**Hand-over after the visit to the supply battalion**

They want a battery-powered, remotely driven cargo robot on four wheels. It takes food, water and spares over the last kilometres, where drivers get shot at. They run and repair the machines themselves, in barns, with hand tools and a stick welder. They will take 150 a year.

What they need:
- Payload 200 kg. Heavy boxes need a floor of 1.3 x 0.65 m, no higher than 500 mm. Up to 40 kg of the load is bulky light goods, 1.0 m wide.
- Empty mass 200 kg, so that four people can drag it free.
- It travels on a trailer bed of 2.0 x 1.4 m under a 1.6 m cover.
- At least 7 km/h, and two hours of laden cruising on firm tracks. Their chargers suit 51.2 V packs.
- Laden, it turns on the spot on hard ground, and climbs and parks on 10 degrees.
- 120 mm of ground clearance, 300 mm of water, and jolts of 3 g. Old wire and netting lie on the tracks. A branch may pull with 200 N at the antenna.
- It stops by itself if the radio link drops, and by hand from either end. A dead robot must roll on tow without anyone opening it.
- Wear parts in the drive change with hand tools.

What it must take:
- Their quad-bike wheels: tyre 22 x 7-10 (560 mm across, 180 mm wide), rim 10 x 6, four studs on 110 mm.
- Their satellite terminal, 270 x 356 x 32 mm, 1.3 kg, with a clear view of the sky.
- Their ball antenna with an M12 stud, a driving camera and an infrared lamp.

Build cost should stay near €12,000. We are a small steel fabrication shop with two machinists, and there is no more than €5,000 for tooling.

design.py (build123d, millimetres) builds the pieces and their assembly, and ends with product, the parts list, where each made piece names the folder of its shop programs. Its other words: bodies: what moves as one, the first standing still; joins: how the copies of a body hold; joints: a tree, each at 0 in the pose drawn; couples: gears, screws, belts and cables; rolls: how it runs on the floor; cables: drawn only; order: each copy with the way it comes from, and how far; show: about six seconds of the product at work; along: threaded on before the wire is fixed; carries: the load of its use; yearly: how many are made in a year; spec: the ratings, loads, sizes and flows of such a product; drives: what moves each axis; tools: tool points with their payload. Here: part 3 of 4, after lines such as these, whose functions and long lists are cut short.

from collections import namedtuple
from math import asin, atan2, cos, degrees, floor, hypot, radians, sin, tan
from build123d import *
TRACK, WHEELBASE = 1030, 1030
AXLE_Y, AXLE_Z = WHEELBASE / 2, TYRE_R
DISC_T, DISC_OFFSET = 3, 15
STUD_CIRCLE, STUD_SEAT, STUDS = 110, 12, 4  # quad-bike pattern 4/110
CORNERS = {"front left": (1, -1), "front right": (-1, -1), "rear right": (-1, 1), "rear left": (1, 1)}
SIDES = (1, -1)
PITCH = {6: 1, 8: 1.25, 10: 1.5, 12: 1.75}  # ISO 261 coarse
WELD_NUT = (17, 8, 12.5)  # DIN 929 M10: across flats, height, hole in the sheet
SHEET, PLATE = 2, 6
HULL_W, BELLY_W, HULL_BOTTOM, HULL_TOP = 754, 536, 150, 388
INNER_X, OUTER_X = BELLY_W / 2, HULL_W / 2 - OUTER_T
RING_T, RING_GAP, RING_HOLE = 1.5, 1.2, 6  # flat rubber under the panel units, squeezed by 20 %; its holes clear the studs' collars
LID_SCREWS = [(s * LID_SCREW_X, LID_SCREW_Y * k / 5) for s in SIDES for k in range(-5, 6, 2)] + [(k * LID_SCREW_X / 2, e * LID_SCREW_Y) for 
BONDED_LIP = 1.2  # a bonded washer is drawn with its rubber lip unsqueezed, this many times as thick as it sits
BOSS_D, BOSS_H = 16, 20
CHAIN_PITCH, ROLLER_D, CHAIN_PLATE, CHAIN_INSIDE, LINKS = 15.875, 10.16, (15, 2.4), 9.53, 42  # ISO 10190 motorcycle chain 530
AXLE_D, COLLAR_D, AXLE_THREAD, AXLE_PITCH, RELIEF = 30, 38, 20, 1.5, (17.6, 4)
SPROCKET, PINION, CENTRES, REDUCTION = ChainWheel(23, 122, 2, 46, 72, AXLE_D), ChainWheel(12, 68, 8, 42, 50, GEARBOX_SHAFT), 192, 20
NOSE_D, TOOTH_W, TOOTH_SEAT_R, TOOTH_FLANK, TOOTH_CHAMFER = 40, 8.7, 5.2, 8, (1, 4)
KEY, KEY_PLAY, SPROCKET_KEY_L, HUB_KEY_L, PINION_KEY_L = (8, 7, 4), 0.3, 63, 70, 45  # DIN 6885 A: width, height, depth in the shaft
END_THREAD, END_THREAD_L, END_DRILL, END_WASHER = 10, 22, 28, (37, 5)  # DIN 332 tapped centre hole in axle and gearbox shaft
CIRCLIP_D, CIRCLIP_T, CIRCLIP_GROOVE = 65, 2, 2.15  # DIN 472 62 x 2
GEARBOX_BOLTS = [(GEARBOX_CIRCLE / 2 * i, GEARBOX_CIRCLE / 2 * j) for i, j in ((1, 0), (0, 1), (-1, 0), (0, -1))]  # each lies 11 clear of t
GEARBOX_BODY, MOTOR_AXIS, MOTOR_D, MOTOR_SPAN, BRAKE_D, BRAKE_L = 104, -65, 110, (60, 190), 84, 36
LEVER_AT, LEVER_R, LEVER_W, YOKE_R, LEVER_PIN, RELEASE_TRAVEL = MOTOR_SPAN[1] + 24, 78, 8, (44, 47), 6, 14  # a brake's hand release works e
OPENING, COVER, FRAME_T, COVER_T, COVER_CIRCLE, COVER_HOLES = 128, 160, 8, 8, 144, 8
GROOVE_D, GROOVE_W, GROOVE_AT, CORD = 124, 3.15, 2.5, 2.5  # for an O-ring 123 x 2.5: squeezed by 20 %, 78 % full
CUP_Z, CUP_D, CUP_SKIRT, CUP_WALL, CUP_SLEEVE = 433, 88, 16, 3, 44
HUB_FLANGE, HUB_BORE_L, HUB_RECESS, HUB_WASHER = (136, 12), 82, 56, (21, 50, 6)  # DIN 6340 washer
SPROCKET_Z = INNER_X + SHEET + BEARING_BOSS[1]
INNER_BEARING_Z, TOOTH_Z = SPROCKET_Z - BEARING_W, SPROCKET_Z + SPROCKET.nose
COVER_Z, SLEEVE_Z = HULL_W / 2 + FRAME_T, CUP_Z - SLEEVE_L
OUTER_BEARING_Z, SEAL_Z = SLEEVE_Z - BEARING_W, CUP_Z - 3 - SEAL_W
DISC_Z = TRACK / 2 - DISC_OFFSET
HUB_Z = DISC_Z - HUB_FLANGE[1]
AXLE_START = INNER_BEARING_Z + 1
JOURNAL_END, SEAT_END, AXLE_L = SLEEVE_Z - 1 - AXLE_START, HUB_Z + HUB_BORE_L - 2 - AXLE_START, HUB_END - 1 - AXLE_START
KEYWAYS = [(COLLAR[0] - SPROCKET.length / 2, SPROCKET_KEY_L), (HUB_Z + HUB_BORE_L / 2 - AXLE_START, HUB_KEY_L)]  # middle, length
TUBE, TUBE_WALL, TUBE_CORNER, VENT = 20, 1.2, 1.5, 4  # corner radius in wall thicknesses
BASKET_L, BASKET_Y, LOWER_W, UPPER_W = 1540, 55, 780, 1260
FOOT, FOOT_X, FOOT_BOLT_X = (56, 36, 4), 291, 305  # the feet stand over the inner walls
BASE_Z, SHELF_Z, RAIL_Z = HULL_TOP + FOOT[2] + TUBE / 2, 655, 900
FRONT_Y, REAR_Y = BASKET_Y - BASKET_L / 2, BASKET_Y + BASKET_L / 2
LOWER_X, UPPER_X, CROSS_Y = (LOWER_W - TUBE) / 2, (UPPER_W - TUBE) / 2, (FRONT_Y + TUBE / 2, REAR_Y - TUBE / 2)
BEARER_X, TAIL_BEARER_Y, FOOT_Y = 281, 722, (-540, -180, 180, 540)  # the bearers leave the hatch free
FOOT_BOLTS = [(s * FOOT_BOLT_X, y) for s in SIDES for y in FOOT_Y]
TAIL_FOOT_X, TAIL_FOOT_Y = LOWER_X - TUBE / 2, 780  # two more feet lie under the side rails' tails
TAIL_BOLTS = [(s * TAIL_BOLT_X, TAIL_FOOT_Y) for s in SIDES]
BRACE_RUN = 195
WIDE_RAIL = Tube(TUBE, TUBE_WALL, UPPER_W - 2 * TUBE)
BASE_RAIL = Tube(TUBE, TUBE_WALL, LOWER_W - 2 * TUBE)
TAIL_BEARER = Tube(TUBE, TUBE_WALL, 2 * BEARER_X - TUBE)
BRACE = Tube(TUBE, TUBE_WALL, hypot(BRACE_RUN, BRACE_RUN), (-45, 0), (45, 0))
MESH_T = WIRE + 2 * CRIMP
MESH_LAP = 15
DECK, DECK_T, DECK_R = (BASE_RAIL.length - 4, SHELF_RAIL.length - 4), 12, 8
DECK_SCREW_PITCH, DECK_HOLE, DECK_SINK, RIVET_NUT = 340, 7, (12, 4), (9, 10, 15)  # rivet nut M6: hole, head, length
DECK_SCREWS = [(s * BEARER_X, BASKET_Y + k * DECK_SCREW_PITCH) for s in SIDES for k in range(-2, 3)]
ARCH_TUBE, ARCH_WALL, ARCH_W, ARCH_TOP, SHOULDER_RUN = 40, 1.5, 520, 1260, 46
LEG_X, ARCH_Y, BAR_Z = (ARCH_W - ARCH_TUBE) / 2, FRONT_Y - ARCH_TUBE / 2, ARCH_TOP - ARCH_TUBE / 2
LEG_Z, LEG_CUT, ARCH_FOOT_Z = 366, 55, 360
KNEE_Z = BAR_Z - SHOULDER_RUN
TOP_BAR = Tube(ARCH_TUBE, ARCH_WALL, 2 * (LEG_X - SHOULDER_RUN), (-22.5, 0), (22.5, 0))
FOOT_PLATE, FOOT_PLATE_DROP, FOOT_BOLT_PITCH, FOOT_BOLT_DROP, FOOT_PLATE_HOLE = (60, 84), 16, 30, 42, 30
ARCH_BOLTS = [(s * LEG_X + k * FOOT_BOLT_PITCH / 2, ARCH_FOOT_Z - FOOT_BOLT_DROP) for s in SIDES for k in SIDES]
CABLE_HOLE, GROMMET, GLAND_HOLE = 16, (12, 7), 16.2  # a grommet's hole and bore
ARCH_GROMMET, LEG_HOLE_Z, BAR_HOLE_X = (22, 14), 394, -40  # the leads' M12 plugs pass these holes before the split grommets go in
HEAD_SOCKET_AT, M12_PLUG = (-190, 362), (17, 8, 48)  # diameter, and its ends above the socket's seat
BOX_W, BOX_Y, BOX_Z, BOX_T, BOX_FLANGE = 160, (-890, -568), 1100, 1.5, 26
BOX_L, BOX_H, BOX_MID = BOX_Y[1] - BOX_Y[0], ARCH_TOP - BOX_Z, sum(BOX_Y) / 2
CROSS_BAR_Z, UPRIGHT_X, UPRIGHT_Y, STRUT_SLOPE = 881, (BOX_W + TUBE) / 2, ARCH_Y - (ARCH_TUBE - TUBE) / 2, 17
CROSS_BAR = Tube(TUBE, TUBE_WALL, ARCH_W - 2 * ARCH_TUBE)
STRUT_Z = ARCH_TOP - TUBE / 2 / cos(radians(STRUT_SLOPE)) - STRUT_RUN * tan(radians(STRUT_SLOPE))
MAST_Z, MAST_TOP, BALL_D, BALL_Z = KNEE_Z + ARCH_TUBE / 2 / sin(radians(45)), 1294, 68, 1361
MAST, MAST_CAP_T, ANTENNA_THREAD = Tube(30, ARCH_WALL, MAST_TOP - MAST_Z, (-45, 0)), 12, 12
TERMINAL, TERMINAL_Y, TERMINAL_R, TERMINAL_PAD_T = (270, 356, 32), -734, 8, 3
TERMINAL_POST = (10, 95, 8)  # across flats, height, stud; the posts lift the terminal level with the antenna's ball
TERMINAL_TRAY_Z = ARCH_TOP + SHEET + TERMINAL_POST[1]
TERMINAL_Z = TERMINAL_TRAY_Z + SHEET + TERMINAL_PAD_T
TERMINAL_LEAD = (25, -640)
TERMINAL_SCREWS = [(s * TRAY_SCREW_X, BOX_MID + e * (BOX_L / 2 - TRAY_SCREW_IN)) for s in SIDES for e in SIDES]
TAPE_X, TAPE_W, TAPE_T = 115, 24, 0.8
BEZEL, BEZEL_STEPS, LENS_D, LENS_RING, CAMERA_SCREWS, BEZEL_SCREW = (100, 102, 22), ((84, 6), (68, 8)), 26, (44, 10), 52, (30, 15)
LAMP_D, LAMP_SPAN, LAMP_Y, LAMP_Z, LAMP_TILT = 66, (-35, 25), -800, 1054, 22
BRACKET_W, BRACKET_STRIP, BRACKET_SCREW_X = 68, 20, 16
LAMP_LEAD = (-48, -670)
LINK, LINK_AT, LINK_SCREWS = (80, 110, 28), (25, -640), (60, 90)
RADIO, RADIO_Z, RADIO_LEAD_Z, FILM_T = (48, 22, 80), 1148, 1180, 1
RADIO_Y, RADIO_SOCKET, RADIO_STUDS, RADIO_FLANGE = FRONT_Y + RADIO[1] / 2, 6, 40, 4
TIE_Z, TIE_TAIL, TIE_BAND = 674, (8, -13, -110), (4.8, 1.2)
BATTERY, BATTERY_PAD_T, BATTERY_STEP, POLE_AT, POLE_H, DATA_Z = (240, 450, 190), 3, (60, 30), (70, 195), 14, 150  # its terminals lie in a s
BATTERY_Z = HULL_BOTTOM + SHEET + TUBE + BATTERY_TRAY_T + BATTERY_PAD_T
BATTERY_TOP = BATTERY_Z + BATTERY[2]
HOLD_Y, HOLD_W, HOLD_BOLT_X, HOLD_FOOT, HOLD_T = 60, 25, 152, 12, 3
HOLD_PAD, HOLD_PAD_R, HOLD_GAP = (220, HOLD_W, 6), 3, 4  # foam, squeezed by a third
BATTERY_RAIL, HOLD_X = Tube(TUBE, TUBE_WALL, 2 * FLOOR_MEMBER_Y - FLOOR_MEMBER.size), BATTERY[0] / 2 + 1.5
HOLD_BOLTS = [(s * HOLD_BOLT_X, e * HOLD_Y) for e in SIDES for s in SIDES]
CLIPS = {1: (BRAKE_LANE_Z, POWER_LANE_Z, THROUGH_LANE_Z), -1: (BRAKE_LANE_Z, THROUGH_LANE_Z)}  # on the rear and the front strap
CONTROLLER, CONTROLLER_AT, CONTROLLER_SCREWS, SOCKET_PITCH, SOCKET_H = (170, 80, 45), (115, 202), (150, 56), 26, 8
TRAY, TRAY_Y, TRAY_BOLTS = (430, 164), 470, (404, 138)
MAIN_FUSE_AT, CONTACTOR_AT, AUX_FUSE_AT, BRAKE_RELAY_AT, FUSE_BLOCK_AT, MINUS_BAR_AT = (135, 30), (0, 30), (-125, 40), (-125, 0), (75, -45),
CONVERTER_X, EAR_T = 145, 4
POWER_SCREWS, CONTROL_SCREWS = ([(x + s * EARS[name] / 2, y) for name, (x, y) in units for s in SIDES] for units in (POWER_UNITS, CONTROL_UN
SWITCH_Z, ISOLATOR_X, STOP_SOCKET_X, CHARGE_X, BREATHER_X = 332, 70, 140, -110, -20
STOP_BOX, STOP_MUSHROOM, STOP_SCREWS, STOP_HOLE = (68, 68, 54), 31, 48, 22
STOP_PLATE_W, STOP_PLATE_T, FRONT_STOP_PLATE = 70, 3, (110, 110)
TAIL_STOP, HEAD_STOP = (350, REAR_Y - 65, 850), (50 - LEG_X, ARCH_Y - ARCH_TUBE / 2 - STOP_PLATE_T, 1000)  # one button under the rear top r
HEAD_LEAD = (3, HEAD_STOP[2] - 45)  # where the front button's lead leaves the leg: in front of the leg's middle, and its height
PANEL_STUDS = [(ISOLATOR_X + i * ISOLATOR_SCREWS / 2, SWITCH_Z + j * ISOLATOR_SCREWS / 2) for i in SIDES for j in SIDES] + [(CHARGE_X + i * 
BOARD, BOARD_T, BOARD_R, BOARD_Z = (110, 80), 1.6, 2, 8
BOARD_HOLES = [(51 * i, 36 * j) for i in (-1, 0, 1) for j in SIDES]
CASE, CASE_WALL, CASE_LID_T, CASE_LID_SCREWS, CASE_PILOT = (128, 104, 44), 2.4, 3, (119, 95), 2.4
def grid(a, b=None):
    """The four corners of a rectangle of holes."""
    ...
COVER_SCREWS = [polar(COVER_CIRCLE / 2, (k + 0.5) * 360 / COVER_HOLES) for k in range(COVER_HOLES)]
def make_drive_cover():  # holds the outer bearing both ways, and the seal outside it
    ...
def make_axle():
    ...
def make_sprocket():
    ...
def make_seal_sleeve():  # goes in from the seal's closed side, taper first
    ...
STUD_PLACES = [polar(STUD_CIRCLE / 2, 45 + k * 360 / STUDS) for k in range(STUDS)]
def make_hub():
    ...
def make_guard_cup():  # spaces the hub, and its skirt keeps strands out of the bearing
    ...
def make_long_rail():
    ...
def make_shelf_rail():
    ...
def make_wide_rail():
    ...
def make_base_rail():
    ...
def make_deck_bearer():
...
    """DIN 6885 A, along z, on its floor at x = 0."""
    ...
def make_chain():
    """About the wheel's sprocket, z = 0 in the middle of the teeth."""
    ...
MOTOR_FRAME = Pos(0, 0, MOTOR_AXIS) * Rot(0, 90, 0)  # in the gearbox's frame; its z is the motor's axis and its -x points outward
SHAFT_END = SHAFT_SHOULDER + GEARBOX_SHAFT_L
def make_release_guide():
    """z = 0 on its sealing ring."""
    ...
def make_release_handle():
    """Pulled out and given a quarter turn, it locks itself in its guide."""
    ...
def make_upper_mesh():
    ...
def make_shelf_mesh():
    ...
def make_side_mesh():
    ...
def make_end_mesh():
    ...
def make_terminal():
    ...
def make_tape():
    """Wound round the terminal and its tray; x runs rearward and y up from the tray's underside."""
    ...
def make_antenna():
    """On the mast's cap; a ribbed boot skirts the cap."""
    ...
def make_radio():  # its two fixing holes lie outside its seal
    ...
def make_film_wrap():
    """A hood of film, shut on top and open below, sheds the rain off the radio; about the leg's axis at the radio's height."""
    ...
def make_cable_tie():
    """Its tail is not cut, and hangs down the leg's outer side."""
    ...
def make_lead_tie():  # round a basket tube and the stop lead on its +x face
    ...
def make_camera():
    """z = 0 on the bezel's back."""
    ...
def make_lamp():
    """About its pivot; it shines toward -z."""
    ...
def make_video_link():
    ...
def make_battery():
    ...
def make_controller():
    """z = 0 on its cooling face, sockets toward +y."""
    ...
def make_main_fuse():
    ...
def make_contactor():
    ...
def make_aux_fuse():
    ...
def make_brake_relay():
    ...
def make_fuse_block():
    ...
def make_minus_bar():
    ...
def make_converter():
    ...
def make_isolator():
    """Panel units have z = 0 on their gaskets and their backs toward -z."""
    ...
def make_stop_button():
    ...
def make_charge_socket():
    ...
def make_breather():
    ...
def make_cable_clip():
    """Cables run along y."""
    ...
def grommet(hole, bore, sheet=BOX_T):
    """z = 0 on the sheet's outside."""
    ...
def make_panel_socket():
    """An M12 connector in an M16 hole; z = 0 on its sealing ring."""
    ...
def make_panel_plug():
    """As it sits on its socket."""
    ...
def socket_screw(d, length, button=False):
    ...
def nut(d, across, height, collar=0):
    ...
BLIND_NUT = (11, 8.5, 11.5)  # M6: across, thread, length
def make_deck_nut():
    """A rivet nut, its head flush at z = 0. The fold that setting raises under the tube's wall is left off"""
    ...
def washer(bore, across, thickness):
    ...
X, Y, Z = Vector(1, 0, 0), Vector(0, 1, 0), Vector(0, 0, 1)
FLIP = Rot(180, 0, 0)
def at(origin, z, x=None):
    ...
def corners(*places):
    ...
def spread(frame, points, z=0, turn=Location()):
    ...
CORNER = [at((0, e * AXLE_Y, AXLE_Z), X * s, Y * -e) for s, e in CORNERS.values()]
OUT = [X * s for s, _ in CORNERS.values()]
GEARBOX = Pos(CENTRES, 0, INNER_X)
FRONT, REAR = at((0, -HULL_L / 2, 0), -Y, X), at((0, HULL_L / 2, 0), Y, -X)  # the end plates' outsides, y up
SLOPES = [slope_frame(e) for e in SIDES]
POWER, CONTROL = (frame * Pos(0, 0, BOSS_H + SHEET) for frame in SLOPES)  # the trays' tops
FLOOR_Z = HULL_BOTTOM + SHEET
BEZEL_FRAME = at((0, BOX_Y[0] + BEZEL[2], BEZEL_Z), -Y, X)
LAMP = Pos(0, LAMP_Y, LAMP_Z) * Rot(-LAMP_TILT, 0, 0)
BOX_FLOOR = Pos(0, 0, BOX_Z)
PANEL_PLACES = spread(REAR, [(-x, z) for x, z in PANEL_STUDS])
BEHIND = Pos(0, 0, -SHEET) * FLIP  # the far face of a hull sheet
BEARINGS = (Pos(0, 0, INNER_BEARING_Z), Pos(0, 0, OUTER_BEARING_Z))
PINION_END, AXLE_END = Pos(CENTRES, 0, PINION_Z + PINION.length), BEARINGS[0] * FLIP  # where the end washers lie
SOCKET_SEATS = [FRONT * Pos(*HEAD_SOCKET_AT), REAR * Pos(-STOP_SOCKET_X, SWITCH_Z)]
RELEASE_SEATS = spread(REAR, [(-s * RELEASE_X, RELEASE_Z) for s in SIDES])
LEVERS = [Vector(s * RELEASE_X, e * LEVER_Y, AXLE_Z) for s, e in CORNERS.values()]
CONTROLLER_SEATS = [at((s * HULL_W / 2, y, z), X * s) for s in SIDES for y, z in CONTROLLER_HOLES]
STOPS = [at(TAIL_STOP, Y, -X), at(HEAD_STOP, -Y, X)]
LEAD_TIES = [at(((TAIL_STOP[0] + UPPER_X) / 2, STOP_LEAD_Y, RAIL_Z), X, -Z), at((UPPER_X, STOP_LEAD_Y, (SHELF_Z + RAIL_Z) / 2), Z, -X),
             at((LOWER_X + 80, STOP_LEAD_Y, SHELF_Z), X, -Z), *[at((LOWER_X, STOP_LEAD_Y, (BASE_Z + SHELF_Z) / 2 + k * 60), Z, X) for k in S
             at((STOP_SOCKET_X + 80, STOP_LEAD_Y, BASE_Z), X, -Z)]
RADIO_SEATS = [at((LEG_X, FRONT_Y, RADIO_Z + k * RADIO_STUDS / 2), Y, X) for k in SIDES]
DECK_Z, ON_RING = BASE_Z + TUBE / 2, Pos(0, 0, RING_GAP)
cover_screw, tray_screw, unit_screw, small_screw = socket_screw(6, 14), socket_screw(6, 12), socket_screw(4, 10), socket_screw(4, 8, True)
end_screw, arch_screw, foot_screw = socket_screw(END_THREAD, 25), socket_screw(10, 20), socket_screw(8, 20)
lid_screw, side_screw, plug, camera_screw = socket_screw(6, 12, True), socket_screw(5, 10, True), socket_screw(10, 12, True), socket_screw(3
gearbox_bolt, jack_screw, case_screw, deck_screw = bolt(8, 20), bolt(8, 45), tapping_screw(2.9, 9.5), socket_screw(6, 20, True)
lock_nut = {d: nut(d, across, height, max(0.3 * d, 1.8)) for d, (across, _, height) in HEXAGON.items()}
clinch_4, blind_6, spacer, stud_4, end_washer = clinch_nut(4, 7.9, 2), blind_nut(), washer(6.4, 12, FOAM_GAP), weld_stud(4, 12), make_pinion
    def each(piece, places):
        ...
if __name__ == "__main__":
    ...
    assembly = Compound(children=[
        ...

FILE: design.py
        *each(end_screw, corners(PINION_END * Pos(0, 0, END_WASHER[1]))),  # Pinion screw
        *each(make_chain(), corners(Pos(0, 0, TOOTH_Z + TOOTH_W / 2))),  # Chain
        *each(make_bearing_race(), corners(*BEARINGS)),  # Bearing race
        *each(make_bearing_ring(), corners(*BEARINGS)),  # Bearing ring
        *each(make_circlip(), corners(BEARINGS[1] * Pos(0, 0, -CIRCLIP_T))),  # Circlip
        *each(make_cover_ring(), corners(Pos(0, 0, COVER_Z - GROOVE_AT - GROOVE_W / 2))),  # Cover ring
        *each(make_drive_cover(), corners(Pos(0, 0, COVER_Z))),  # Drive cover
        *each(make_shaft_seal(), corners(Pos(0, 0, SEAL_Z))),  # Shaft seal
        *each(cover_screw, corners(*spread(Location(), COVER_SCREWS, COVER_Z + COVER_T))),  # Cover screw
        *each(make_axle(), corners(Pos(0, 0, AXLE_START))),  # Axle
        *each(key(SPROCKET_KEY_L), corners(Pos(AXLE_D / 2 - KEY[2], 0, AXLE_START + KEYWAYS[0][0]))),  # Sprocket key
        *each(key(HUB_KEY_L), corners(Pos(AXLE_D / 2 - KEY[2], 0, AXLE_START + KEYWAYS[1][0]))),  # Hub key
        *each(make_sprocket(), corners(Pos(0, 0, SPROCKET_Z))),  # Sprocket
        *each(end_washer, corners(AXLE_END)),  # Axle washer
        *each(end_screw, corners(AXLE_END * Pos(0, 0, END_WASHER[1]))),  # Axle screw
        *each(make_seal_sleeve(), corners(Pos(0, 0, SLEEVE_Z))),  # Seal sleeve
        *each(make_guard_cup(), corners(Pos(0, 0, CUP_Z))),  # Guard cup
        *each(make_hub(), corners(Pos(0, 0, HUB_Z))),  # Hub
        *each(make_wheel_stud(), corners(*spread(Location(), STUD_PLACES, HUB_Z))),  # Wheel stud
        *each(washer(*HUB_WASHER), corners(Pos(0, 0, HUB_Z + HUB_BORE_L))),  # Hub washer
        *each(lock_nut[20], corners(Pos(0, 0, HUB_Z + HUB_BORE_L + HUB_WASHER[2]))),  # Hub nut
        *each(make_rim(), [at((s * TRACK / 2, e * AXLE_Y, AXLE_Z), X * s, -Z) for s, e in CORNERS.values()]),  # Rim
        *each(make_tyre(), [at((s * TRACK / 2, e * AXLE_Y, AXLE_Z), -X, Z) for s, e in CORNERS.values()]),  # Tyre
        *each(lock_nut[10], corners(*spread(Location(), STUD_PLACES, DISC_Z + DISC_T))),  # Wheel nut

        Pos(0, 0, BATTERY_Z - BATTERY_PAD_T) * make_battery_pad(),  # Battery pad-1
        Pos(0, 0, BATTERY_Z) * make_battery(),  # Battery-1
        *each(make_battery_strap(), [at((0, e * HOLD_Y, FLOOR_Z + BOSS_H), -Y, X) for e in SIDES]),  # Battery strap
        *each(make_strap_pad(), [Pos(0, e * HOLD_Y, BATTERY_TOP + HOLD_GAP - HOLD_PAD[2]) for e in SIDES]),  # Strap pad
        *each(make_cable_clip(), [at((s * (HOLD_X + HOLD_T), e * HOLD_Y, z), X * s, Z) for e in SIDES for z in CLIPS[e] for s in SIDES]),  # Cable clip
        *each(tray_screw, [p for frame in (POWER, CONTROL) for p in spread(frame, grid(*TRAY_BOLTS))] + spread(Location(), HOLD_BOLTS, FLOOR_Z + BOSS_H + HOLD_T)),  # Boss screw
        *each(make_controller(), [at((s * OUTER_X, e * CONTROLLER_AT[0], CONTROLLER_AT[1]), X * -s, Y * -s) for s, e in CORNERS.values()]),  # Controller
        *each(washer(5.7, 10, BONDED_LIP), CONTROLLER_SEATS),  # Controller washer
        *each(socket_screw(5, 12, True), [seat * Pos(0, 0, 1) for seat in CONTROLLER_SEATS]),  # Controller screw
        POWER * Pos(0, 0, -SHEET) * make_power_tray(),  # Power tray-1
        CONTROL * Pos(0, 0, -SHEET) * make_control_tray(),  # Control tray-1
        *each(clinch_4, spread(POWER, POWER_SCREWS, 0, BEHIND) + spread(CONTROL, CONTROL_SCREWS, 0, BEHIND)),  # Tray nut
        *each(unit_screw, spread(POWER, POWER_SCREWS, EAR_T) + spread(CONTROL, CONTROL_SCREWS, EAR_T)),  # Unit screw
        POWER * Pos(*MAIN_FUSE_AT) * make_main_fuse(),  # Main fuse-1
        POWER * Pos(*CONTACTOR_AT) * make_contactor(),  # Contactor-1
        POWER * Pos(*AUX_FUSE_AT) * make_aux_fuse(),  # Aux fuse-1
        POWER * Pos(*BRAKE_RELAY_AT) * make_brake_relay(),  # Brake relay-1
        POWER * Pos(*FUSE_BLOCK_AT) * make_fuse_block(),  # Fuse block-1
        POWER * Pos(*MINUS_BAR_AT) * make_minus_bar(),  # Minus bar-1
        *each(make_converter(), spread(CONTROL, [(s * CONVERTER_X, 0) for s in SIDES])),  # Converter
        CONTROL * make_board_box(),  # Board box-1
        CONTROL * Pos(0, 0, CASE_WALL + BOARD_Z) * make_control_board(),  # Control board-1
        CONTROL * Pos(0, 0, CASE[2]) * make_board_box_lid(),  # Board box lid-1
        *each(case_screw, spread(CONTROL, BOARD_HOLES, CASE_WALL + BOARD_Z + BOARD_T) + spread(CONTROL, grid(*CASE_LID_SCREWS), CASE[2] + CASE_LID_T)),  # Case screw
        REAR * Pos(-ISOLATOR_X, SWITCH_Z) * make_isolator_gasket(),  # Isolator gasket-1
        REAR * Pos(-ISOLATOR_X, SWITCH_Z) * ON_RING * make_isolator(),  # Isolator-1
        REAR * Pos(-CHARGE_X, SWITCH_Z) * make_socket_gasket(),  # Socket gasket-1
        REAR * Pos(-CHARGE_X, SWITCH_Z) * ON_RING * make_charge_socket(),  # Charge socket-1
        *each(lock_nut[4], [place * Pos(0, 0, RING_GAP + EAR_T) for place in PANEL_PLACES]),  # Panel nut
        REAR * Pos(-BREATHER_X, SWITCH_Z) * washer(12, 18, RING_T),  # Breather ring-1
        REAR * Pos(-BREATHER_X, SWITCH_Z) * ON_RING * make_breather(),  # Breather-1
        REAR * Pos(-BREATHER_X, SWITCH_Z) * BEHIND * nut(12, 18, 6),  # Breather nut-1
        *each(washer(16, 19, RING_T), SOCKET_SEATS + RELEASE_SEATS),  # Gland ring
        *each(nut(16, 22, 4.5), [seat * BEHIND for seat in SOCKET_SEATS + RELEASE_SEATS]),  # Gland nut
        *each(make_panel_socket(), [seat * ON_RING for seat in SOCKET_SEATS]),  # Panel socket
        *each(make_panel_plug(), [seat * ON_RING for seat in SOCKET_SEATS]),  # Panel plug
        *each(make_release_guide(), [seat * ON_RING for seat in RELEASE_SEATS]),  # Release guide
        *each(make_release_handle(), [seat * ON_RING for seat in RELEASE_SEATS]),  # Release handle
        *each(make_stop_button(), STOPS),  # Stop button
        *each(unit_screw, spread(STOPS[0], grid(STOP_SCREWS), -STOP_PLATE_T, FLIP) + spread(STOPS[1], grid(STOP_SCREWS), -STOP_PLATE_T, FLIP)),  # Stop screw
        *each(make_lead_tie(), LEAD_TIES),  # Lead tie

        *each(make_long_rail(), [at((s * x, FRONT_Y, z), Y, X) for x, z in ((LOWER_X, BASE_Z), (UPPER_X, SHELF_Z), (UPPER_X, RAIL_Z)) for s in SIDES]),  # Long rail
        *each(make_base_rail(), [at((-BASE_RAIL.length / 2, y, BASE_Z), X, -Y) for y in CROSS_Y]),  # Base rail
        *each(make_deck_bearer(), [at((s * BEARER_X, CROSS_Y[0] + TUBE / 2, BASE_Z), Y, X) for s in SIDES]),  # Deck bearer
        at((-TAIL_BEARER.length / 2, TAIL_BEARER_Y, BASE_Z), X, -Y) * make_tail_bearer(),  # Tail bearer-1
        at(TAIL_STOP, X, Y) * make_stop_plate(),  # Stop plate-1
        *each(make_basket_foot(), [at((s * FOOT_X, y, HULL_TOP), Z, X * s) for s in SIDES for y in FOOT_Y] + [at((s * TAIL_FOOT_X, TAIL_FOOT_Y, HULL_TOP), Z, X * -s) for s in SIDES]),  # Basket foot
        *each(washer(8.4, 24, 2), spread(Location(), FOOT_BOLTS + TAIL_BOLTS, HULL_TOP + FOOT[2])),  # Foot washer
        *each(foot_screw, spread(Location(), FOOT_BOLTS + TAIL_BOLTS, HULL_TOP + FOOT[2] + 2)),  # Foot screw
        *each(make_lower_post(), [at((s * LOWER_X, y, BASE_Z + TUBE / 2), Z, X if y < 0 else -X) for y in CROSS_Y for s in SIDES]),  # Lower post

        *each(make_wide_rail(), [at((-WIDE_RAIL.length / 2, y, z), X, -Y) for y, z in ((CROSS_Y[0], SHELF_Z), (CROSS_Y[1], SHELF_Z), (CROSS_Y[1], RAIL_Z))]),  # Wide rail
        *each(make_shelf_rail(), [at((s * LOWER_X, CROSS_Y[0] + TUBE / 2, SHELF_Z), Y, X) for s in SIDES]),  # Shelf rail
        *each(make_upper_post(), [at((s * UPPER_X, y, SHELF_Z + TUBE / 2), Z, X if y < 0 else -X) for y in CROSS_Y for s in SIDES]),  # Upper post
        *each(make_brace(), [at((s * (WIDE_RAIL.length - BRACE_RUN) / 2, CROSS_Y[0], SHELF_Z + (TUBE + BRACE_RUN) / 2), (-1, 0, -s), (-s, 0, 1)) * Pos(0, 0, -BRACE.length / 2) for s in SIDES]),  # Brace
        *each(make_side_mesh(), [at((s * LOWER_X, BASKET_Y, BASE_Z + TUBE / 2), X, Y) for s in SIDES]),  # Side mesh
        *each(make_end_mesh(), [at((0, y, BASE_Z + TUBE / 2), -Y, X) for y in CROSS_Y]),  # End mesh
        *each(make_shelf_mesh(), [at((s * (LOWER_X + TUBE / 2 - MESH_LAP), BASKET_Y, SHELF_Z + (TUBE + MESH_T) / 2), Z, Y * -s) for s in SIDES]),  # Shelf mesh
        *each(make_upper_mesh(), [at((s * (UPPER_X - (TUBE + MESH_T) / 2), BASKET_Y, SHELF_Z + TUBE / 2 - MESH_LAP), X, Y) for s in SIDES]),  # Upper mesh
        *each(make_deck_nut(), spread(Location(), DECK_SCREWS, DECK_Z)),  # Deck nut
        Pos(0, BASKET_Y, DECK_Z) * make_deck(),  # Deck-1
        *each(deck_screw, spread(Location(), DECK_SCREWS, DECK_Z + DECK_T - DECK_SINK[1])),  # Deck screw

        Pos(LEG_X, ARCH_Y, LEG_Z) * make_left_leg(),  # Left leg-1
        Pos(-LEG_X, ARCH_Y, LEG_Z) * make_right_leg(),  # Right leg-1
        at((LEG_X, ARCH_Y, KNEE_Z), (-1, 0, 1), (1, 0, 1)) * make_left_shoulder(),  # Left shoulder-1
        at((-LEG_X, ARCH_Y, KNEE_Z), (1, 0, 1), (-1, 0, 1)) * make_right_shoulder(),  # Right shoulder-1
        at((TOP_BAR.length / 2, ARCH_Y, BAR_Z), -X, Z) * make_top_bar(),  # Top bar-1
        *each(make_leg_cap(), [Pos(s * LEG_X, ARCH_Y, LEG_Z) * Rot(180 - LEG_CUT, 0, 0) for s in SIDES]),  # Leg cap
        *each(make_arch_foot(), [at((s * LEG_X, FRONT_Y, ARCH_FOOT_Z), Y, X) for s in SIDES]),  # Arch foot
        *each(make_foot_plate(), spread(FRONT, [(s * LEG_X, ARCH_FOOT_Z - FOOT_PLATE_DROP) for s in SIDES])),  # Foot plate
        *each(washer(10.5, 20, 2), spread(FRONT, ARCH_BOLTS, PLATE)),  # Arch washer
        *each(arch_screw, spread(FRONT, ARCH_BOLTS, PLATE + 2)),  # Arch screw
        at((-CROSS_BAR.length / 2, UPRIGHT_Y, CROSS_BAR_Z), X, -Y) * make_cross_bar(),  # Cross bar-1
        *each(make_upright(), [Pos(s * UPRIGHT_X, UPRIGHT_Y, CROSS_BAR_Z + TUBE / 2) for s in SIDES]),  # Upright
        *each(make_strut(), [at((s * UPRIGHT_X, UPRIGHT_Y - TUBE / 2, STRUT_Z), -Y, Z) * Rot(0, STRUT_SLOPE, 0) for s in SIDES]),  # Strut
        Pos(LEG_X, ARCH_Y, MAST_Z) * make_mast(),  # Mast-1
        Pos(LEG_X, ARCH_Y, MAST_TOP) * make_mast_cap(),  # Mast cap-1
        STOPS[1] * Pos(0, 0, -STOP_PLATE_T) * make_front_stop_plate(),  # Front stop plate-1
        STOPS[1] * make_stop_collar(),  # Stop collar-1
        Pos(LEG_X, ARCH_Y, MAST_TOP + MAST_CAP_T) * make_antenna(),  # Antenna-1
        Pos(LEG_X, RADIO_Y, RADIO_Z) * make_radio(),  # Radio-1
        *each(stud_4, RADIO_SEATS),  # Radio stud
        *each(lock_nut[4], [seat * Pos(0, 0, RADIO_FLANGE) for seat in RADIO_SEATS]),  # Radio nut
        Pos(LEG_X, ARCH_Y, RADIO_Z) * make_film_wrap(),  # Film wrap-1
        Pos(LEG_X, ARCH_Y, TIE_Z) * make_cable_tie(),  # Cable tie-1
        at((0, BOX_MID, BOX_Z), -Y, X) * make_camera_box(),  # Camera box-1
        at((0, BOX_Y[0], BOX_Z), -X, -Y) * make_box_front(),  # Box front-1
        at((0, BOX_Y[1], BOX_Z), X, Y) * make_box_back(),  # Box back-1
        *each(clinch_4, spread(Location(), TERMINAL_SCREWS, ARCH_TOP - BOX_T, FLIP) + spread(BOX_FLOOR, BRACKET_SCREWS, BOX_T)),  # Box nut
        *each(small_screw, spread(Location(), TERMINAL_SCREWS, TERMINAL_TRAY_Z + SHEET) + spread(BOX_FLOOR, BRACKET_SCREWS, -SHEET, FLIP) + spread(BOX_FLOOR, LINK_HOLES, 0, FLIP)),  # Box screw
        *each(grommet(*GROMMET), [Pos(*LAMP_LEAD, BOX_Z) * FLIP, at((BOX_W / 2, RADIO_Y, RADIO_LEAD_Z), X), at((ARCH_TUBE / 2 - LEG_X, ARCH_Y - HEAD_LEAD[0], HEAD_LEAD[1]), X)]),  # Grommet
        *each(grommet(*ARCH_GROMMET), [at((ARCH_TUBE / 2 - LEG_X, ARCH_Y, LEG_HOLE_Z), X), Pos(BAR_HOLE_X, ARCH_Y, ARCH_TOP - ARCH_TUBE) * FLIP]),  # Arch grommet
        BEZEL_FRAME * make_camera_bezel(),  # Camera bezel-1
        BEZEL_FRAME * make_camera(),  # Camera-1
        *each(camera_screw, spread(BEZEL_FRAME, grid(CAMERA_SCREWS), BEZEL[2] - BEZEL_STEPS[-1][1])),  # Camera screw
        *each(case_screw, spread(BOX_FLOOR, BEZEL_SCREWS, 0, FLIP)),  # Bezel screw
        Pos(*LINK_AT, BOX_Z + BOX_T) * make_video_link(),  # Video link-1
        at((0, LAMP_Y, BOX_Z), Y, X) * make_lamp_bracket(),  # Lamp bracket-1
        LAMP * make_lamp(),  # Lamp-1
        *each(side_screw, [at((s * (BRACKET_W / 2 + SHEET), LAMP_Y, LAMP_Z), X * s) for s in SIDES]),  # Lamp screw
        *each(make_terminal_tray(), [Pos(0, TERMINAL_Y, z) for z in (ARCH_TOP, TERMINAL_TRAY_Z)]),  # Terminal tray
        Pos(*TERMINAL_LEAD, ARCH_TOP + SHEET) * grommet(CABLE_HOLE, GROMMET[1], SHEET),  # Tray grommet-1
        *each(make_terminal_post(), [Pos(x, y, ARCH_TOP + SHEET) for x, y in TERMINAL_SCREWS]),  # Terminal post
        Pos(0, TERMINAL_Y, TERMINAL_TRAY_Z + SHEET) * make_terminal_pad(),  # Terminal pad-1
        Pos(0, TERMINAL_Y, TERMINAL_Z) * make_terminal(),  # Terminal-1
        *each(make_tape(), [at((s * TAPE_X, ARCH_Y, TERMINAL_TRAY_Z), X, Y) for s in SIDES]),  # Tape
    ])


# ---- The product
def copies(name, first, last=None):
    """Name-1 to Name-first, or Name-first to Name-last."""
    return [f"{name}-{k}" for k in (range(first, last + 1) if last else range(1, first + 1))]


def share(name, k, count=1):
    """The copies that belong to the k-th of several like groups."""
    return copies(name, k * count + 1, (k + 1) * count)


def made(material, finish, *names):
    return {name: {"folder": name.lower().replace(" ", "_"), "material": material, "finish": finish} for name in names}


def bought(what, finish=None, grams=None, **more):
    return {"bought": what, **({"finish": finish} if finish else {}), **({"grams": grams} if grams else {}), **more}


def thread(d, pitch, start, end, male=False):
    return {"male": male, "d": d, "pitch": pitch, "from": list(start), "to": list(end)}


def tapped(d, pitch, points, start, end):
    return [thread(d, pitch, (x, y, start), (x, y, end)) for x, y in points]


STEEL, TUBE_STEEL, SHEET_ALUMINIUM = "mild steel S235", "structural steel S355", "aluminium 5052-H32"
OLIVE, BROWN, GREY, WEATHERED, BLACK = "#4b5339 paint", "#65514a paint", "#5c5654 paint", "#a48b7a paint", "#1b1c1f paint"
GEARMOTOR = ("fan-cooled brushless motor 48 V 1 kW 3000 rpm with right-angle helical-bevel gearbox 20:1, Hall sensors, winding thermistor, "
             "and 5 Nm spring brake 48 V 20 W with hand release and release switch")
WHEEL = "quad-bike wheel: tubeless 4 ply tyre 22 x 7-10, rated 300 kg, mounted on a pressed steel rim 10 x 6, 4/110"
BEARING = "sealed deep-groove ball bearing 6206-2RS, 30 x 62 x 16"
RELEASE = "turn-to-lock T-handle pull cable with sealed M16x1.5 guide and two screw nipples"
MESH = "crimped steel wire mesh, 3 mm wire at 62.5 pitch, sheared to size"
PIECES = {
    **made(STEEL, OLIVE, "Belly", "Bay floor", "Inner wall", "Outer wall", "Front plate", "Rear plate", "Top plate", "Floor member", "Wall doubler", "Bulkhead",
           "Cover frame", "Bearing boss", "Tail gusset", "Battery tray", "Tension lug", "Tow eye", "Tow bar", "Corner strap", "Weld boss", "Foot boss", "Arch boss"),
    **made(TUBE_STEEL, OLIVE, "Battery rail"),
    **made(TUBE_STEEL, BROWN, "Long rail", "Base rail", "Deck bearer", "Tail bearer", "Lower post", "Wide rail", "Shelf rail", "Upper post", "Brace", "Cross bar", "Upright"),
    **made(TUBE_STEEL, GREY, "Strut"),
    **made(STEEL, BROWN, "Basket foot", "Stop plate"),
    **made(STEEL, GREY, "Left leg", "Right leg", "Left shoulder", "Right shoulder", "Top bar", "Leg cap", "Arch foot", "Foot plate", "Mast", "Mast cap", "Front stop plate", "Stop collar"),
    **made("steel DC01", WEATHERED, "Camera box", "Box front", "Box back"),
    **made(STEEL, "zinc steel", "Battery strap", "Pinion washer", "Terminal post"),
    "Axle washer": {"folder": "pinion_washer", "material": STEEL, "finish": "zinc steel"},
    **made(SHEET_ALUMINIUM, OLIVE, "Lid", "Port cover"),
    **made("aluminium 6061-T6", OLIVE, "Drive cover"),
    **made("stainless steel 420", "stainless steel", "Seal sleeve"),
    **made(SHEET_ALUMINIUM, "aluminium", "Power tray", "Control tray", "Terminal tray", "Lamp bracket"),
    **made("steel C45", "blackened steel", "Axle", "Sprocket", "Pinion"),
    **made("aluminium 6061-T6", "#2a2c30 anodised aluminium", "Hub", "Guard cup"),
    **made("rubber NBR", "black rubber", "Battery pad", "Isolator gasket", "Socket gasket"),
    **made("foam", "black foam", "Lid gasket", "Port gasket", "Strap pad", "Terminal pad"),  # closed-cell neoprene
    **made("ASA", "#17181b plastic", "Camera bezel", "Board box"),
    **made("acrylic", "clear", "Board box lid"),
    **made("plywood", "#dc9a50 paint", "Deck"),
    **made("FR4", "green plastic", "Control board"),
    "Tyre": bought(WHEEL, "#343434 rubber", 4600, material="rubber NR"),
    "Rim": bought(WHEEL, BLACK, 2500, material=STEEL),
    "Wheel stud": bought("knurled wheel stud M10x1.25 x 30", "zinc steel", threads=[thread(10, 1.25, (0, 0, 10), (0, 0, 30), True)]),
    "Gearbox": bought(GEARMOTOR, "#8d949b paint", 2500, material="aluminium A380", threads=tapped(8, 1.25, GEARBOX_BOLTS, 0, -16)),
    "Gearbox shaft": bought(GEARMOTOR, "steel", 1600, threads=tapped(END_THREAD, PITCH[END_THREAD], [(0, 0)], SHAFT_END, SHAFT_END - END_THREAD_L)),
    "Motor stator": bought(GEARMOTOR, BLACK, 2700, material="aluminium A380"),
    "Motor rotor": bought(GEARMOTOR, "steel", 1250),
    "Motor brake": bought(GEARMOTOR, "zinc steel", 1100),
    "Brake lever": bought(GEARMOTOR, "zinc steel", 50),
    "Release guide": bought(RELEASE, "stainless steel", 50, threads=[thread(16, 1.5, (0, 0, 0), (0, 0, -12), True)]),
    "Release handle": bought(RELEASE, "#d9b300 plastic", 70),
    "Chain": bought(f"O-ring sealed motorcycle chain 530, 40 kN, {LINKS} links with its connecting link", "blackened steel", 780),
    "Bearing race": bought(BEARING, "steel", 110, material="bearing steel 100Cr6"),
    "Bearing ring": bought(BEARING, "steel", 90, material="bearing steel 100Cr6"),
    "Circlip": bought("internal circlip DIN 472 62 x 2", "blackened steel", material="spring steel", flexible=True),
    "Shaft seal": bought("rotary shaft seal with dust lip DIN 3760 AS 40x52x7 NBR", "black rubber", 10, material="rubber NBR"),
    "Cover ring": bought("O-ring 123 x 2.5 NBR", "black rubber", 2, material="rubber NBR"),
    "Pinion shim": bought("shim rings DIN 988 25 x 35, 2 thick in all", "steel", material=STEEL),
    "Hub washer": bought("hardened washer DIN 6340 21 x 50 x 6", "zinc steel", material="steel C45"),
    "Pinion key": bought(f"parallel key DIN 6885 A 8x7x{PINION_KEY_L}", "steel"),
    "Sprocket key": bought(f"parallel key DIN 6885 A 8x7x{SPROCKET_KEY_L}", "steel"),
    "Hub key": bought(f"parallel key DIN 6885 A 8x7x{HUB_KEY_L}", "steel"),
    **{name: bought(MESH, "#a19d95 paint", material=STEEL) for name in ("Side mesh", "End mesh", "Shelf mesh", "Upper mesh")},
    "Battery": bought("LiFePO4 battery 51.2 V 60 Ah with two carrying grips, protection board (BMS), thermistor, isolated serial port and fused charging port, 120 A", "#22262b plastic", 26000),
    "Controller": bought("reversing brushless motor controller 48 V 50 A with Hall, enable and inhibit inputs and current foldback on the motor's thermistor", "aluminium", 600, material="aluminium 6063-T6",
                         threads=tapped(5, 0.8, grid(*CONTROLLER_SCREWS), 0, 11)),
    "Main fuse": bought("fuse holder with ANL fuse 150 A 80 V", "black plastic", 120),
    "Contactor": bought("DC contactor 200 A with a precharge stage that opens with it, coil 12 V 6 W", "#d8d4c8 plastic", 430),
    "Aux fuse": bought("fuse holder with MIDI fuse 10 A 70 V", "black plastic", 30),
    "Brake relay": bought("relay module, coil 12 V 1 W, contact 5 A 80 V DC, with four varistor-guarded outputs", "black plastic", 90),
    "Fuse block": bought("plus busbar with four MIDI fuses 50 A 70 V", "#8c1f1a plastic", 200),
    "Minus bar": bought("minus busbar 150 A, six studs", "black plastic", 130),
    "Converter": bought("sealed DC-DC converter 48 V to 12 V 10 A, short-circuit proof", "aluminium", 280),
    "Isolator": bought("battery isolator switch 60 V 275 A, panel mount", "#b3201b plastic", 170),
    "Stop button": bought("latching emergency stop switch 3 A in its box with gland, IP65", "#c8201a plastic", 150, threads=tapped(4, 0.7, grid(STOP_SCREWS), 0, 9)),
    "Charge socket": bought("capped charging socket 60 V 20 A, IP67", "black plastic", 45),
    "Breather": bought("membrane breather M12x1.5", "black plastic", 4, threads=[thread(12, 1.5, (0, 0, 0), (0, 0, -10), True)]),
    "Gland nut": bought("gland lock nut M16x1.5", "black plastic", 3, threads=[thread(16, 1.5, (0, 0, 0), (0, 0, 4.5))]),
    "Panel socket": bought("M12 panel socket, four poles 6 A and four for signals, M16x1.5 mount, IP67", "nickel", 25,
                           threads=[thread(16, 1.5, (0, 0, 0), (0, 0, -12), True), thread(12, 1, (0, 0, 16), (0, 0, 5), True)]),
    "Panel plug": bought("keyed M12 cable plug, four poles 6 A and four for signals, IP67", "black plastic", 20, threads=tapped(12, 1, [(0, 0)], M12_PLUG[1], 16)),
    "Grommet": bought("split rubber grommet for a 12 mm hole", "black rubber", 1, material="rubber EPDM"),
    "Arch grommet": bought("split rubber grommet for a 22 mm hole", "black rubber", 2, material="rubber EPDM"),
    "Tray grommet": bought("split rubber grommet for a 16 mm hole", "black rubber", 1, material="rubber EPDM"),
    **{name: bought(what, "black rubber", material="rubber NBR") for name, what in {
        "Plug washer": "bonded sealing washer M10", "Controller washer": "bonded sealing washer M5",
        "Gland ring": "flat sealing ring M16", "Breather ring": "flat sealing ring M12"}.items()},
    "Terminal": bought("flat satellite terminal 12 V 40 W in its film sleeve", "#d5d4d8 plastic", 1300),
    "Tape": bought("self-adhesive cloth tape 24 mm, wound on", "#202022 fabric", 15, material="fabric", flexible=True),
    "Film wrap": bought("stretch film, wound on", "#e6e4de plastic", 25, material="LDPE", flexible=True),
    **{name: bought("cable tie 4.8 mm", "black plastic", 1, material="PA6", flexible=True) for name in ("Cable tie", "Lead tie")},
    "Cable clip": bought("self-adhesive releasable cable clip for bundles to 16 mm", "black plastic", 2, material="PA6"),
    "Antenna": bought("omnidirectional ball antenna with M12 stud", "#3a3b43 plastic", 110, threads=[thread(ANTENNA_THREAD, 1.75, (0, 0, 0), (0, 0, -12), True)]),
    "Radio": bought("sealed radio modem 12 V 5 W, IP67", "#d8d8d8 plastic", 110),
    "Camera": bought("sealed driving camera 12 V 3 W", "#26272c plastic", 160, threads=tapped(3, 0.5, grid(CAMERA_SCREWS), 0, -9)),
    "Lamp": bought("infrared LED lamp 12 V 6 W, IP66", "#b9bbbd paint", 190, material="aluminium A380",
                   threads=[thread(5, 0.8, (s * BRACKET_W / 2, 0, 0), (s * (BRACKET_W / 2 - 11), 0, 0)) for s in SIDES]),
    "Video link": bought("sealed video encoder and router 12 V 6 W with fused power outputs and a serial line", "aluminium", 220, threads=tapped(4, 0.7, grid(*LINK_SCREWS), 0, 9)),
    "Plug nut": bought("hexagon weld nut DIN 929 M10", OLIVE, material=STEEL, threads=tapped(10, 1.5, [(0, 0)], -1, WELD_NUT[1])),
    **{name: bought("threaded weld stud ISO 13918 M4x12", "steel", material=STEEL, threads=[thread(4, 0.7, (0, 0, 1.2), (0, 0, 12), True)]) for name in ("Panel stud", "Radio stud")},
    **{name: bought("blind self-clinching nut M6", "zinc steel", material=STEEL, threads=tapped(6, 1, [(0, 0)], -0.9, BLIND_NUT[1])) for name in ("Lid nut", "Port nut")},
    "Deck nut": bought("countersunk rivet nut M6", "zinc steel", material=STEEL, threads=tapped(6, 1, [(0, 0)], -5, -RIVET_NUT[2])),
    **{name: bought("spacer washer 6.4 x 12 x 2", "zinc steel", material=STEEL) for name in ("Lid spacer", "Port spacer")},
    "Foot washer": bought("large washer ISO 7093 M8", "zinc steel", material=STEEL),
    "Camera screw": bought("ISO7380 M3x20", "stainless steel"),
    # Screws in tapped metal are set with medium threadlocker.
    **{name: bought(what) for what, names in {
        "CLINCH M4": ["Tray nut", "Box nut"],
        "ISO7380 M10x12": ["Plug"], "ISO7380 M6x20": ["Deck screw"], "ISO7380 M6x14": ["Port screw"], "ISO7380 M6x12": ["Lid screw"],
        "ISO7380 M5x12": ["Controller screw"], "ISO7380 M5x10": ["Lamp screw"], "ISO7380 M4x8": ["Box screw"],
        "ISO4762 M10x25": ["Pinion screw", "Axle screw"], "ISO4762 M10x20": ["Arch screw"], "ISO4762 M8x20": ["Foot screw"], "ISO4762 M6x14": ["Cover screw"],
        "ISO4762 M6x12": ["Boss screw"], "ISO4762 M4x10": ["Unit screw", "Stop screw"],
        "ISO4017 M8x20": ["Gearbox bolt"], "ISO4017 M8x45": ["Jack screw"], "ISO4032 M8": ["Jack nut"], "ISO4035 M12x1.5": ["Breather nut"],
        "ISO10511 M4": ["Panel nut", "Radio nut"], "ISO10511 M10x1.25": ["Wheel nut"], "ISO10511 M20x1.5": ["Hub nut"],
        "ISO7089 M8": ["Gearbox washer"], "ISO7089 M10": ["Arch washer"],
        "TAPPING 2.9x9.5": ["Case screw", "Bezel screw"]}.items() for name in names},
}
PIECES["Terminal post"]["threads"] = [thread(4, 0.7, (0, 0, -1.5), (0, 0, -TERMINAL_POST[2]), True), *tapped(4, 0.7, [(0, 0)], TERMINAL_POST[1], TERMINAL_POST[1] - 10)]
PIECES["Axle"]["threads"] = [thread(AXLE_THREAD, AXLE_PITCH, (0, 0, AXLE_L), (0, 0, SEAT_END + RELIEF[1]), True), *tapped(END_THREAD, PITCH[END_THREAD], [(0, 0)], 0, END_THREAD_L)]

RATIO = REDUCTION * SPROCKET.teeth / PINION.teeth
MOTOR_RPM = 3000
# 3.2 and 6.4 N m at the motor, 38.3:1, efficiency 0.89. Turning on the spot fully laden asks 210 N m of each wheel at a grip of 1, and 147 at 0.7.
# At peak the chain pulls 3.7 kN, the keys bear 88 MPa at most, and the gearbox shaft is bent by 35 MPa.
RATED_TORQUE, PEAK_TORQUE = 108, 217
RELEASE_RATIO = degrees(1 / LEVER_R)
bodies, joints, couples, drives, joins, drive_steps, wheel_steps = {"frame": []}, [], [], [], [], [], []


def join(kind, host, *others):
    joins.extend([other, host, kind] for other in others)


def put(names, way, travel):
    return {"put": [names] if isinstance(names, str) else names, "from": list(way), "travel": travel}


def bring(names, *moves):
    return {"put": [names] if isinstance(names, str) else names, "path": [list(move) for move in moves]}


def wind(name):
    return {"put": [name], "in_place": "wound"}


def group(name, base, *steps):
    return {"group": name, "steps": [{"put": [base]}, *steps]}


def world(frame, *point):
    return (frame * Pos(*point)).position


def heading(frame, *way):
    return (world(frame, *way) - frame.position).normalized()


# To tow a dead robot, the handle of each side is pulled out with about 60 N and locked: it lifts both brakes of that side, and their switches inhibit the drives.
RELEASES = ("left release", "right release")
for k, release in enumerate(RELEASES):
    bodies[release] = [f"Release handle-{k + 1}"]
    joints.append({"name": release, "type": "slide", "on": "frame", "moves": release, "at": list(RELEASE_SEATS[k].position), "axis": list(Y), "range": [0, RELEASE_TRAVEL],
                   "holds_by": [f"Release guide-{k + 1}", f"Release handle-{k + 1}"]})

for k, (name, (s, e)) in enumerate(CORNERS.items()):
    one = lambda piece: f"{piece}-{k + 1}"
    corner, out, wall = CORNER[k], OUT[k], 1 if s > 0 else 2
    (inner_race, outer_race), (inner_ring, outer_ring) = share("Bearing race", k, 2), share("Bearing ring", k, 2)
    wheel, pinion, rotor, lever = f"{name} wheel", f"{name} pinion", f"{name} rotor", f"{name} lever"
    bodies[wheel] = [*map(one, ("Axle", "Sprocket", "Sprocket key", "Axle washer", "Axle screw", "Seal sleeve", "Hub key", "Guard cup", "Hub", "Hub washer", "Hub nut", "Rim", "Tyre")),
                     inner_ring, outer_ring, *share("Wheel stud", k, STUDS), *share("Wheel nut", k, STUDS)]
    bodies[pinion] = [*map(one, ("Gearbox shaft", "Pinion shim", "Pinion key", "Pinion", "Pinion washer", "Pinion screw"))]
    bodies[lever] = [one("Brake lever")]
    bodies[rotor] = [one("Motor rotor")]
    for body, frame, axis in ((wheel, corner * Pos(0, 0, TRACK / 2), X), (pinion, corner * GEARBOX, X), (rotor, corner * GEARBOX * MOTOR_FRAME * Pos(0, 0, sum(MOTOR_SPAN) / 2), Y)):
        joints.append({"name": body, "type": "hinge", "on": "frame", "moves": body, "at": list(frame.position), "axis": list(axis)})
    joints.append({"name": lever, "type": "hinge", "on": "frame", "moves": lever, "at": list(LEVERS[k]), "axis": list(-X), "range": [0, RELEASE_TRAVEL * RELEASE_RATIO]})
    couples += [{"follows": pinion, "drive": wheel, "ratio": SPROCKET.teeth / PINION.teeth, "between": [one("Pinion"), one("Sprocket")], "belt": one("Chain")},
                {"follows": rotor, "drive": pinion, "ratio": REDUCTION * s * e, "between": [one("Motor rotor"), one("Gearbox shaft")], "unit": True},
                {"follows": lever, "drive": RELEASES[wall - 1], "ratio": RELEASE_RATIO, "cable": True}]
    drives.append({"joint": wheel, "by": [one("Motor stator"), one("Motor rotor")], "rated": RATED_TORQUE, "peak": PEAK_TORQUE, "speed": MOTOR_RPM * 6 / RATIO, "brake": True})
    end_plate_copy = "Front plate-1" if e < 0 else "Rear plate-1"
    join("weld", f"Inner wall-{wall}", one("Wall doubler"), one("Bearing boss"), one("Tension lug"), one("Bulkhead"))
    join("weld", f"Outer wall-{wall}", one("Cover frame"), one("Bulkhead"), one("Tow bar"))
    join("weld", one("Wall doubler"), one("Bulkhead"), one("Tow bar"), end_plate_copy)
    join("weld", one("Bulkhead"), f"Bay floor-{wall}")
    join("weld", end_plate_copy, one("Tow bar"))
    join("press", f"Outer wall-{wall}", *share("Port nut", k, 4))
    join("glue", f"Outer wall-{wall}", *share("Port spacer", k, 4))
    join("press", one("Axle"), one("Sprocket"), inner_ring, outer_ring)
    join("press", one("Drive cover"), one("Shaft seal"))
    join("press", one("Hub"), *share("Wheel stud", k, STUDS))
    inward, gearbox_washers, gearbox_bolts = heading(corner, 1, 0, 0), share("Gearbox washer", k, 4), share("Gearbox bolt", k, 4)
    drive_steps += [
        group(f"{name} jack", one("Jack screw"), put(one("Jack nut"), inward, 45)), bring(f"@{name} jack", -inward * 40, -out * 70, Z * 200),
        {"group": f"{name} gearmotor", "steps": [{"put": [*map(one, ("Gearbox", "Gearbox shaft", "Motor stator", "Motor rotor", "Motor brake", "Brake lever"))]},
                                                 put(one("Pinion shim"), out, 60), put(one("Pinion key"), inward, 20)]},
        bring(f"@{name} gearmotor", -out * 110, Z * 250), put(gearbox_washers[0], out, 120), put(gearbox_bolts[0], out, 130),
        put(one("Pinion"), out, 110), put(one("Pinion washer"), out, 70), put(one("Pinion screw"), out, 80),
        # Axle, sprocket, bearings and cover are put together on the bench, and slide into boss and frame as one cartridge.
        group(f"{name} cover", one("Drive cover"), put([outer_race, outer_ring], -out, 50), put(one("Circlip"), -out, 40), put(one("Shaft seal"), out, 20), put(one("Cover ring"), -out, 20)),
        group(f"{name} axle", one("Axle"), put(one("Sprocket key"), inward, 20), put(one("Sprocket"), -out, 100), put([inner_race, inner_ring], -out, 30),
              put(one("Axle washer"), -out, 20), put(one("Axle screw"), -out, 30), put(f"@{name} cover", out, 240), put(one("Seal sleeve"), out, 200)),
        put(f"@{name} axle", out, 140), put(share("Cover screw", k, COVER_HOLES), out, 30),
        wind(one("Chain")),  # fed in open through the port, closed by its connecting link and tensioned by the jack screw; then the gearbox is bolted tight
        put(gearbox_washers[1:], out, 120), put(gearbox_bolts[1:], out, 130),
        put([one("Port gasket"), *share("Port spacer", k, 4)], out, 20), put(one("Port cover"), out, 20), put(share("Port screw", k, 4), out, 20),
        put(one("Guard cup"), out, 210), put(one("Hub key"), inward, 20),
        group(f"{name} hub", one("Hub"), put(share("Wheel stud", k, STUDS), -out, 40)),
        put(f"@{name} hub", out, 130), put(one("Hub washer"), out, 50), put(one("Hub nut"), out, 50)]
    wheel_steps += [put([one("Rim"), one("Tyre")], out, 210), put(share("Wheel nut", k, STUDS), out, 120)]

# The hull is MIG welded, its skin tight all round; the studs are set with a stud gun. Nuts, bosses, doublers and frames go on while the walls lie flat.
# Each side's chain case is welded up first. It then lies on its inner wall on the mill, where boss and frame of each axle are bored in line and the frame is faced.
WALLS = copies("Inner wall", 2) + copies("Outer wall", 2)
for k in (1, 2):
    join("weld", f"Inner wall-{k}", "Belly-1", f"Bay floor-{k}", *copies("Floor member", 2))
    join("weld", f"Outer wall-{k}", f"Bay floor-{k}")
    join("weld", f"Battery rail-{k}", "Belly-1", "Battery tray-1", *copies("Floor member", 2))
    join("weld", f"Tail gusset-{k}", "Rear plate-1", f"Foot boss-{len(FOOT_BOLTS) + k}")
for host in ("Front plate-1", "Rear plate-1"):
    join("weld", host, "Belly-1", *copies("Bay floor", 2), *WALLS, "Top plate-1")
join("weld", "Belly-1", *copies("Weld boss", 12), *copies("Floor member", 2), "Plug nut-5")
join("weld", "Front plate-1", *copies("Plug nut", 2), *copies("Arch boss", 4), *copies("Tow eye", 2), *copies("Corner strap", 2))
join("weld", "Rear plate-1", *copies("Plug nut", 3, 4), *copies("Tow eye", 3, 4), *copies("Panel stud", len(PANEL_STUDS)))
join("weld", "Top plate-1", *WALLS, *copies("Foot boss", len(FOOT_BOLTS)))
join("press", "Top plate-1", *copies("Lid nut", len(LID_SCREWS)))
join("glue", "Lid-1", *copies("Lid spacer", len(LID_SCREWS)))  # they come off with the lid, so that none falls into the hull
FEET = len(FOOT_BOLTS + TAIL_BOLTS)
POWER_UP, CONTROL_UP = (heading(frame, 0, 0, 1) for frame in SLOPES)
hull_steps = [{"put": ["Belly-1"]}, put(copies("Weld boss", 4), POWER_UP, 30), put(copies("Weld boss", 5, 8), CONTROL_UP, 30),
              put([*copies("Weld boss", 9, 12), "Plug nut-5", *copies("Floor member", 2)], Z, 130), put(copies("Battery rail", 2), Z, 130), put("Battery tray-1", Z, 130)]
for side, s in enumerate(SIDES, 1):
    ends = [k for k, (way, _) in enumerate(CORNERS.values()) if way == s]
    both = lambda piece, count=1: [name for k in ends for name in share(piece, k, count)]
    hull_steps += [
        group(f"outer wall {side}", f"Outer wall-{side}", put(both("Port nut", 4), X * -s, 20), put(both("Cover frame"), X * s, 20)),
        group(f"chain case {side}", f"Inner wall-{side}", put(both("Wall doubler"), X * s, 30), put(both("Bearing boss"), X * s, 30), put(both("Tension lug"), X * -s, 30),
              put(f"Bay floor-{side}", X * s, 60), put(both("Bulkhead"), X * s, 110), put(f"@outer wall {side}", X * s, 60)),
        put(f"@chain case {side}", X * s, 60)]
hull_steps += [
    group("front plate", "Front plate-1", put(copies("Plug nut", 2) + copies("Arch boss", 4) + copies("Tow bar", 2), Y, 20), put(copies("Tow eye", 2) + copies("Corner strap", 2), -Y, 20)),
    put("@front plate", -Y, 60),
    group("rear plate", "Rear plate-1", put(copies("Plug nut", 3, 4) + copies("Tow bar", 3, 4), -Y, 20), put(copies("Tow eye", 3, 4) + copies("Panel stud", len(PANEL_STUDS)), Y, 20)),
    put("@rear plate", Y, 60),
    group("top plate", "Top plate-1", put(copies("Foot boss", len(FOOT_BOLTS)) + copies("Lid nut", len(LID_SCREWS)), -Z, 20)), put("@top plate", Z, 60),
    put(copies("Tail gusset", 2), Y, 30), put(copies("Foot boss", len(FOOT_BOLTS) + 1, FEET), Y, 30),
    *[put(copies(name, *which), way, 20) for name in ("Plug washer", "Plug") for which, way in (((1, 2), -Y), ((3, 4), Y), ((5, 5), -Z))]]

# Basket, arch and camera box are one MIG weldment; the mesh is tacked at its wire ends.
for k in (1, 2):
    base, shelf, top, posts = f"Long rail-{k}", f"Long rail-{k + 2}", f"Long rail-{k + 4}", (k, k + 2)
    leg, shoulder = (f"{('Left', 'Right')[k - 1]} {part}-1" for part in ("leg", "shoulder"))
    join("weld", base, *copies("Base rail", 2), *[f"Lower post-{p}" for p in posts], f"Side mesh-{k}", f"Basket foot-{len(FOOT_BOLTS) + k}")
    join("weld", f"Deck bearer-{k}", *copies("Base rail", 2), "Tail bearer-1", *share("Basket foot", k - 1, len(FOOT_Y)))
    join("crimp", f"Deck bearer-{k}", *share("Deck nut", k - 1, len(DECK_SCREWS) // 2))
    join("weld", f"Wide rail-{k}", *share("Lower post", k - 1, 2), *copies("Shelf rail", 2), *copies("Long rail", 3, 4), f"End mesh-{k}")
    join("weld", f"Base rail-{k}", f"End mesh-{k}")
    join("weld", f"Shelf rail-{k}", f"Side mesh-{k}", f"Shelf mesh-{k}")
    join("weld", shelf, *[f"Upper post-{p}" for p in posts], f"Shelf mesh-{k}", f"Upper mesh-{k}")
    join("weld", top, *[f"Upper post-{p}" for p in posts], "Wide rail-3", f"Upper mesh-{k}")
    join("weld", f"Brace-{k}", f"Upper post-{k}", "Wide rail-1")
    join("weld", leg, shoulder, f"Leg cap-{k}", f"Arch foot-{k}", "Cross bar-1", "Base rail-1", "Wide rail-1")
    join("weld", f"Foot plate-{k}", f"Arch foot-{k}")
    join("weld", "Top bar-1", shoulder, f"Upright-{k}")
    join("weld", f"Upright-{k}", "Cross bar-1", "Camera box-1", f"Strut-{k}")
    join("weld", "Camera box-1", f"Strut-{k}", f"Box {('front', 'back')[k - 1]}-1")
    join("press", f"Box {('front', 'back')[k - 1]}-1", *[f"Box nut-{j + 1}" for j, (_, y) in enumerate(TERMINAL_SCREWS) if (y < BOX_MID) == (k == 1)])
    join("glue", "Terminal-1", f"Tape-{k}")
    join("glue", "Terminal tray-2", f"Tape-{k}")
    join("glue", f"Battery strap-{k}", f"Strap pad-{k}")
    join("snap", "Camera box-1", f"Grommet-{k}")
join("snap", "Right leg-1", "Arch grommet-1", "Grommet-3")
join("snap", "Terminal tray-1", "Tray grommet-1")
join("weld", "Front stop plate-1", "Right leg-1", "Stop collar-1")
join("snap", "Top bar-1", "Arch grommet-2")
join("weld", "Wide rail-3", "Stop plate-1")
for k, tube_copy in enumerate(("Wide rail-3", "Upper post-3", "Wide rail-2", "Lower post-3", "Lower post-3", "Base rail-2"), 1):
    join("tie", tube_copy, f"Lead tie-{k}")
join("glue", "Battery tray-1", "Battery pad-1")
STRAP_CLIPS = {1: range(1, 2 * len(CLIPS[1]) + 1), 2: range(2 * len(CLIPS[1]) + 1, 2 * len(CLIPS[1] + CLIPS[-1]) + 1)}
for k, clips in STRAP_CLIPS.items():
    join("glue", f"Battery strap-{k}", *[f"Cable clip-{j}" for j in clips])
join("weld", "Mast-1", "Left shoulder-1", "Mast cap-1")
join("press", "Camera box-1", *copies("Box nut", 5, 6))
join("weld", "Left leg-1", *copies("Radio stud", 2))
join("tie", "Left leg-1", "Cable tie-1")
join("linked", "Left leg-1", "Film wrap-1")  # wound on as on a spool; it holds by its own stretch and cling
POWER_NUTS, CONTROL_NUTS = len(POWER_SCREWS), len(POWER_SCREWS) + len(CONTROL_SCREWS)
join("press", "Power tray-1", *copies("Tray nut", POWER_NUTS))
join("press", "Control tray-1", *copies("Tray nut", POWER_NUTS + 1, CONTROL_NUTS))
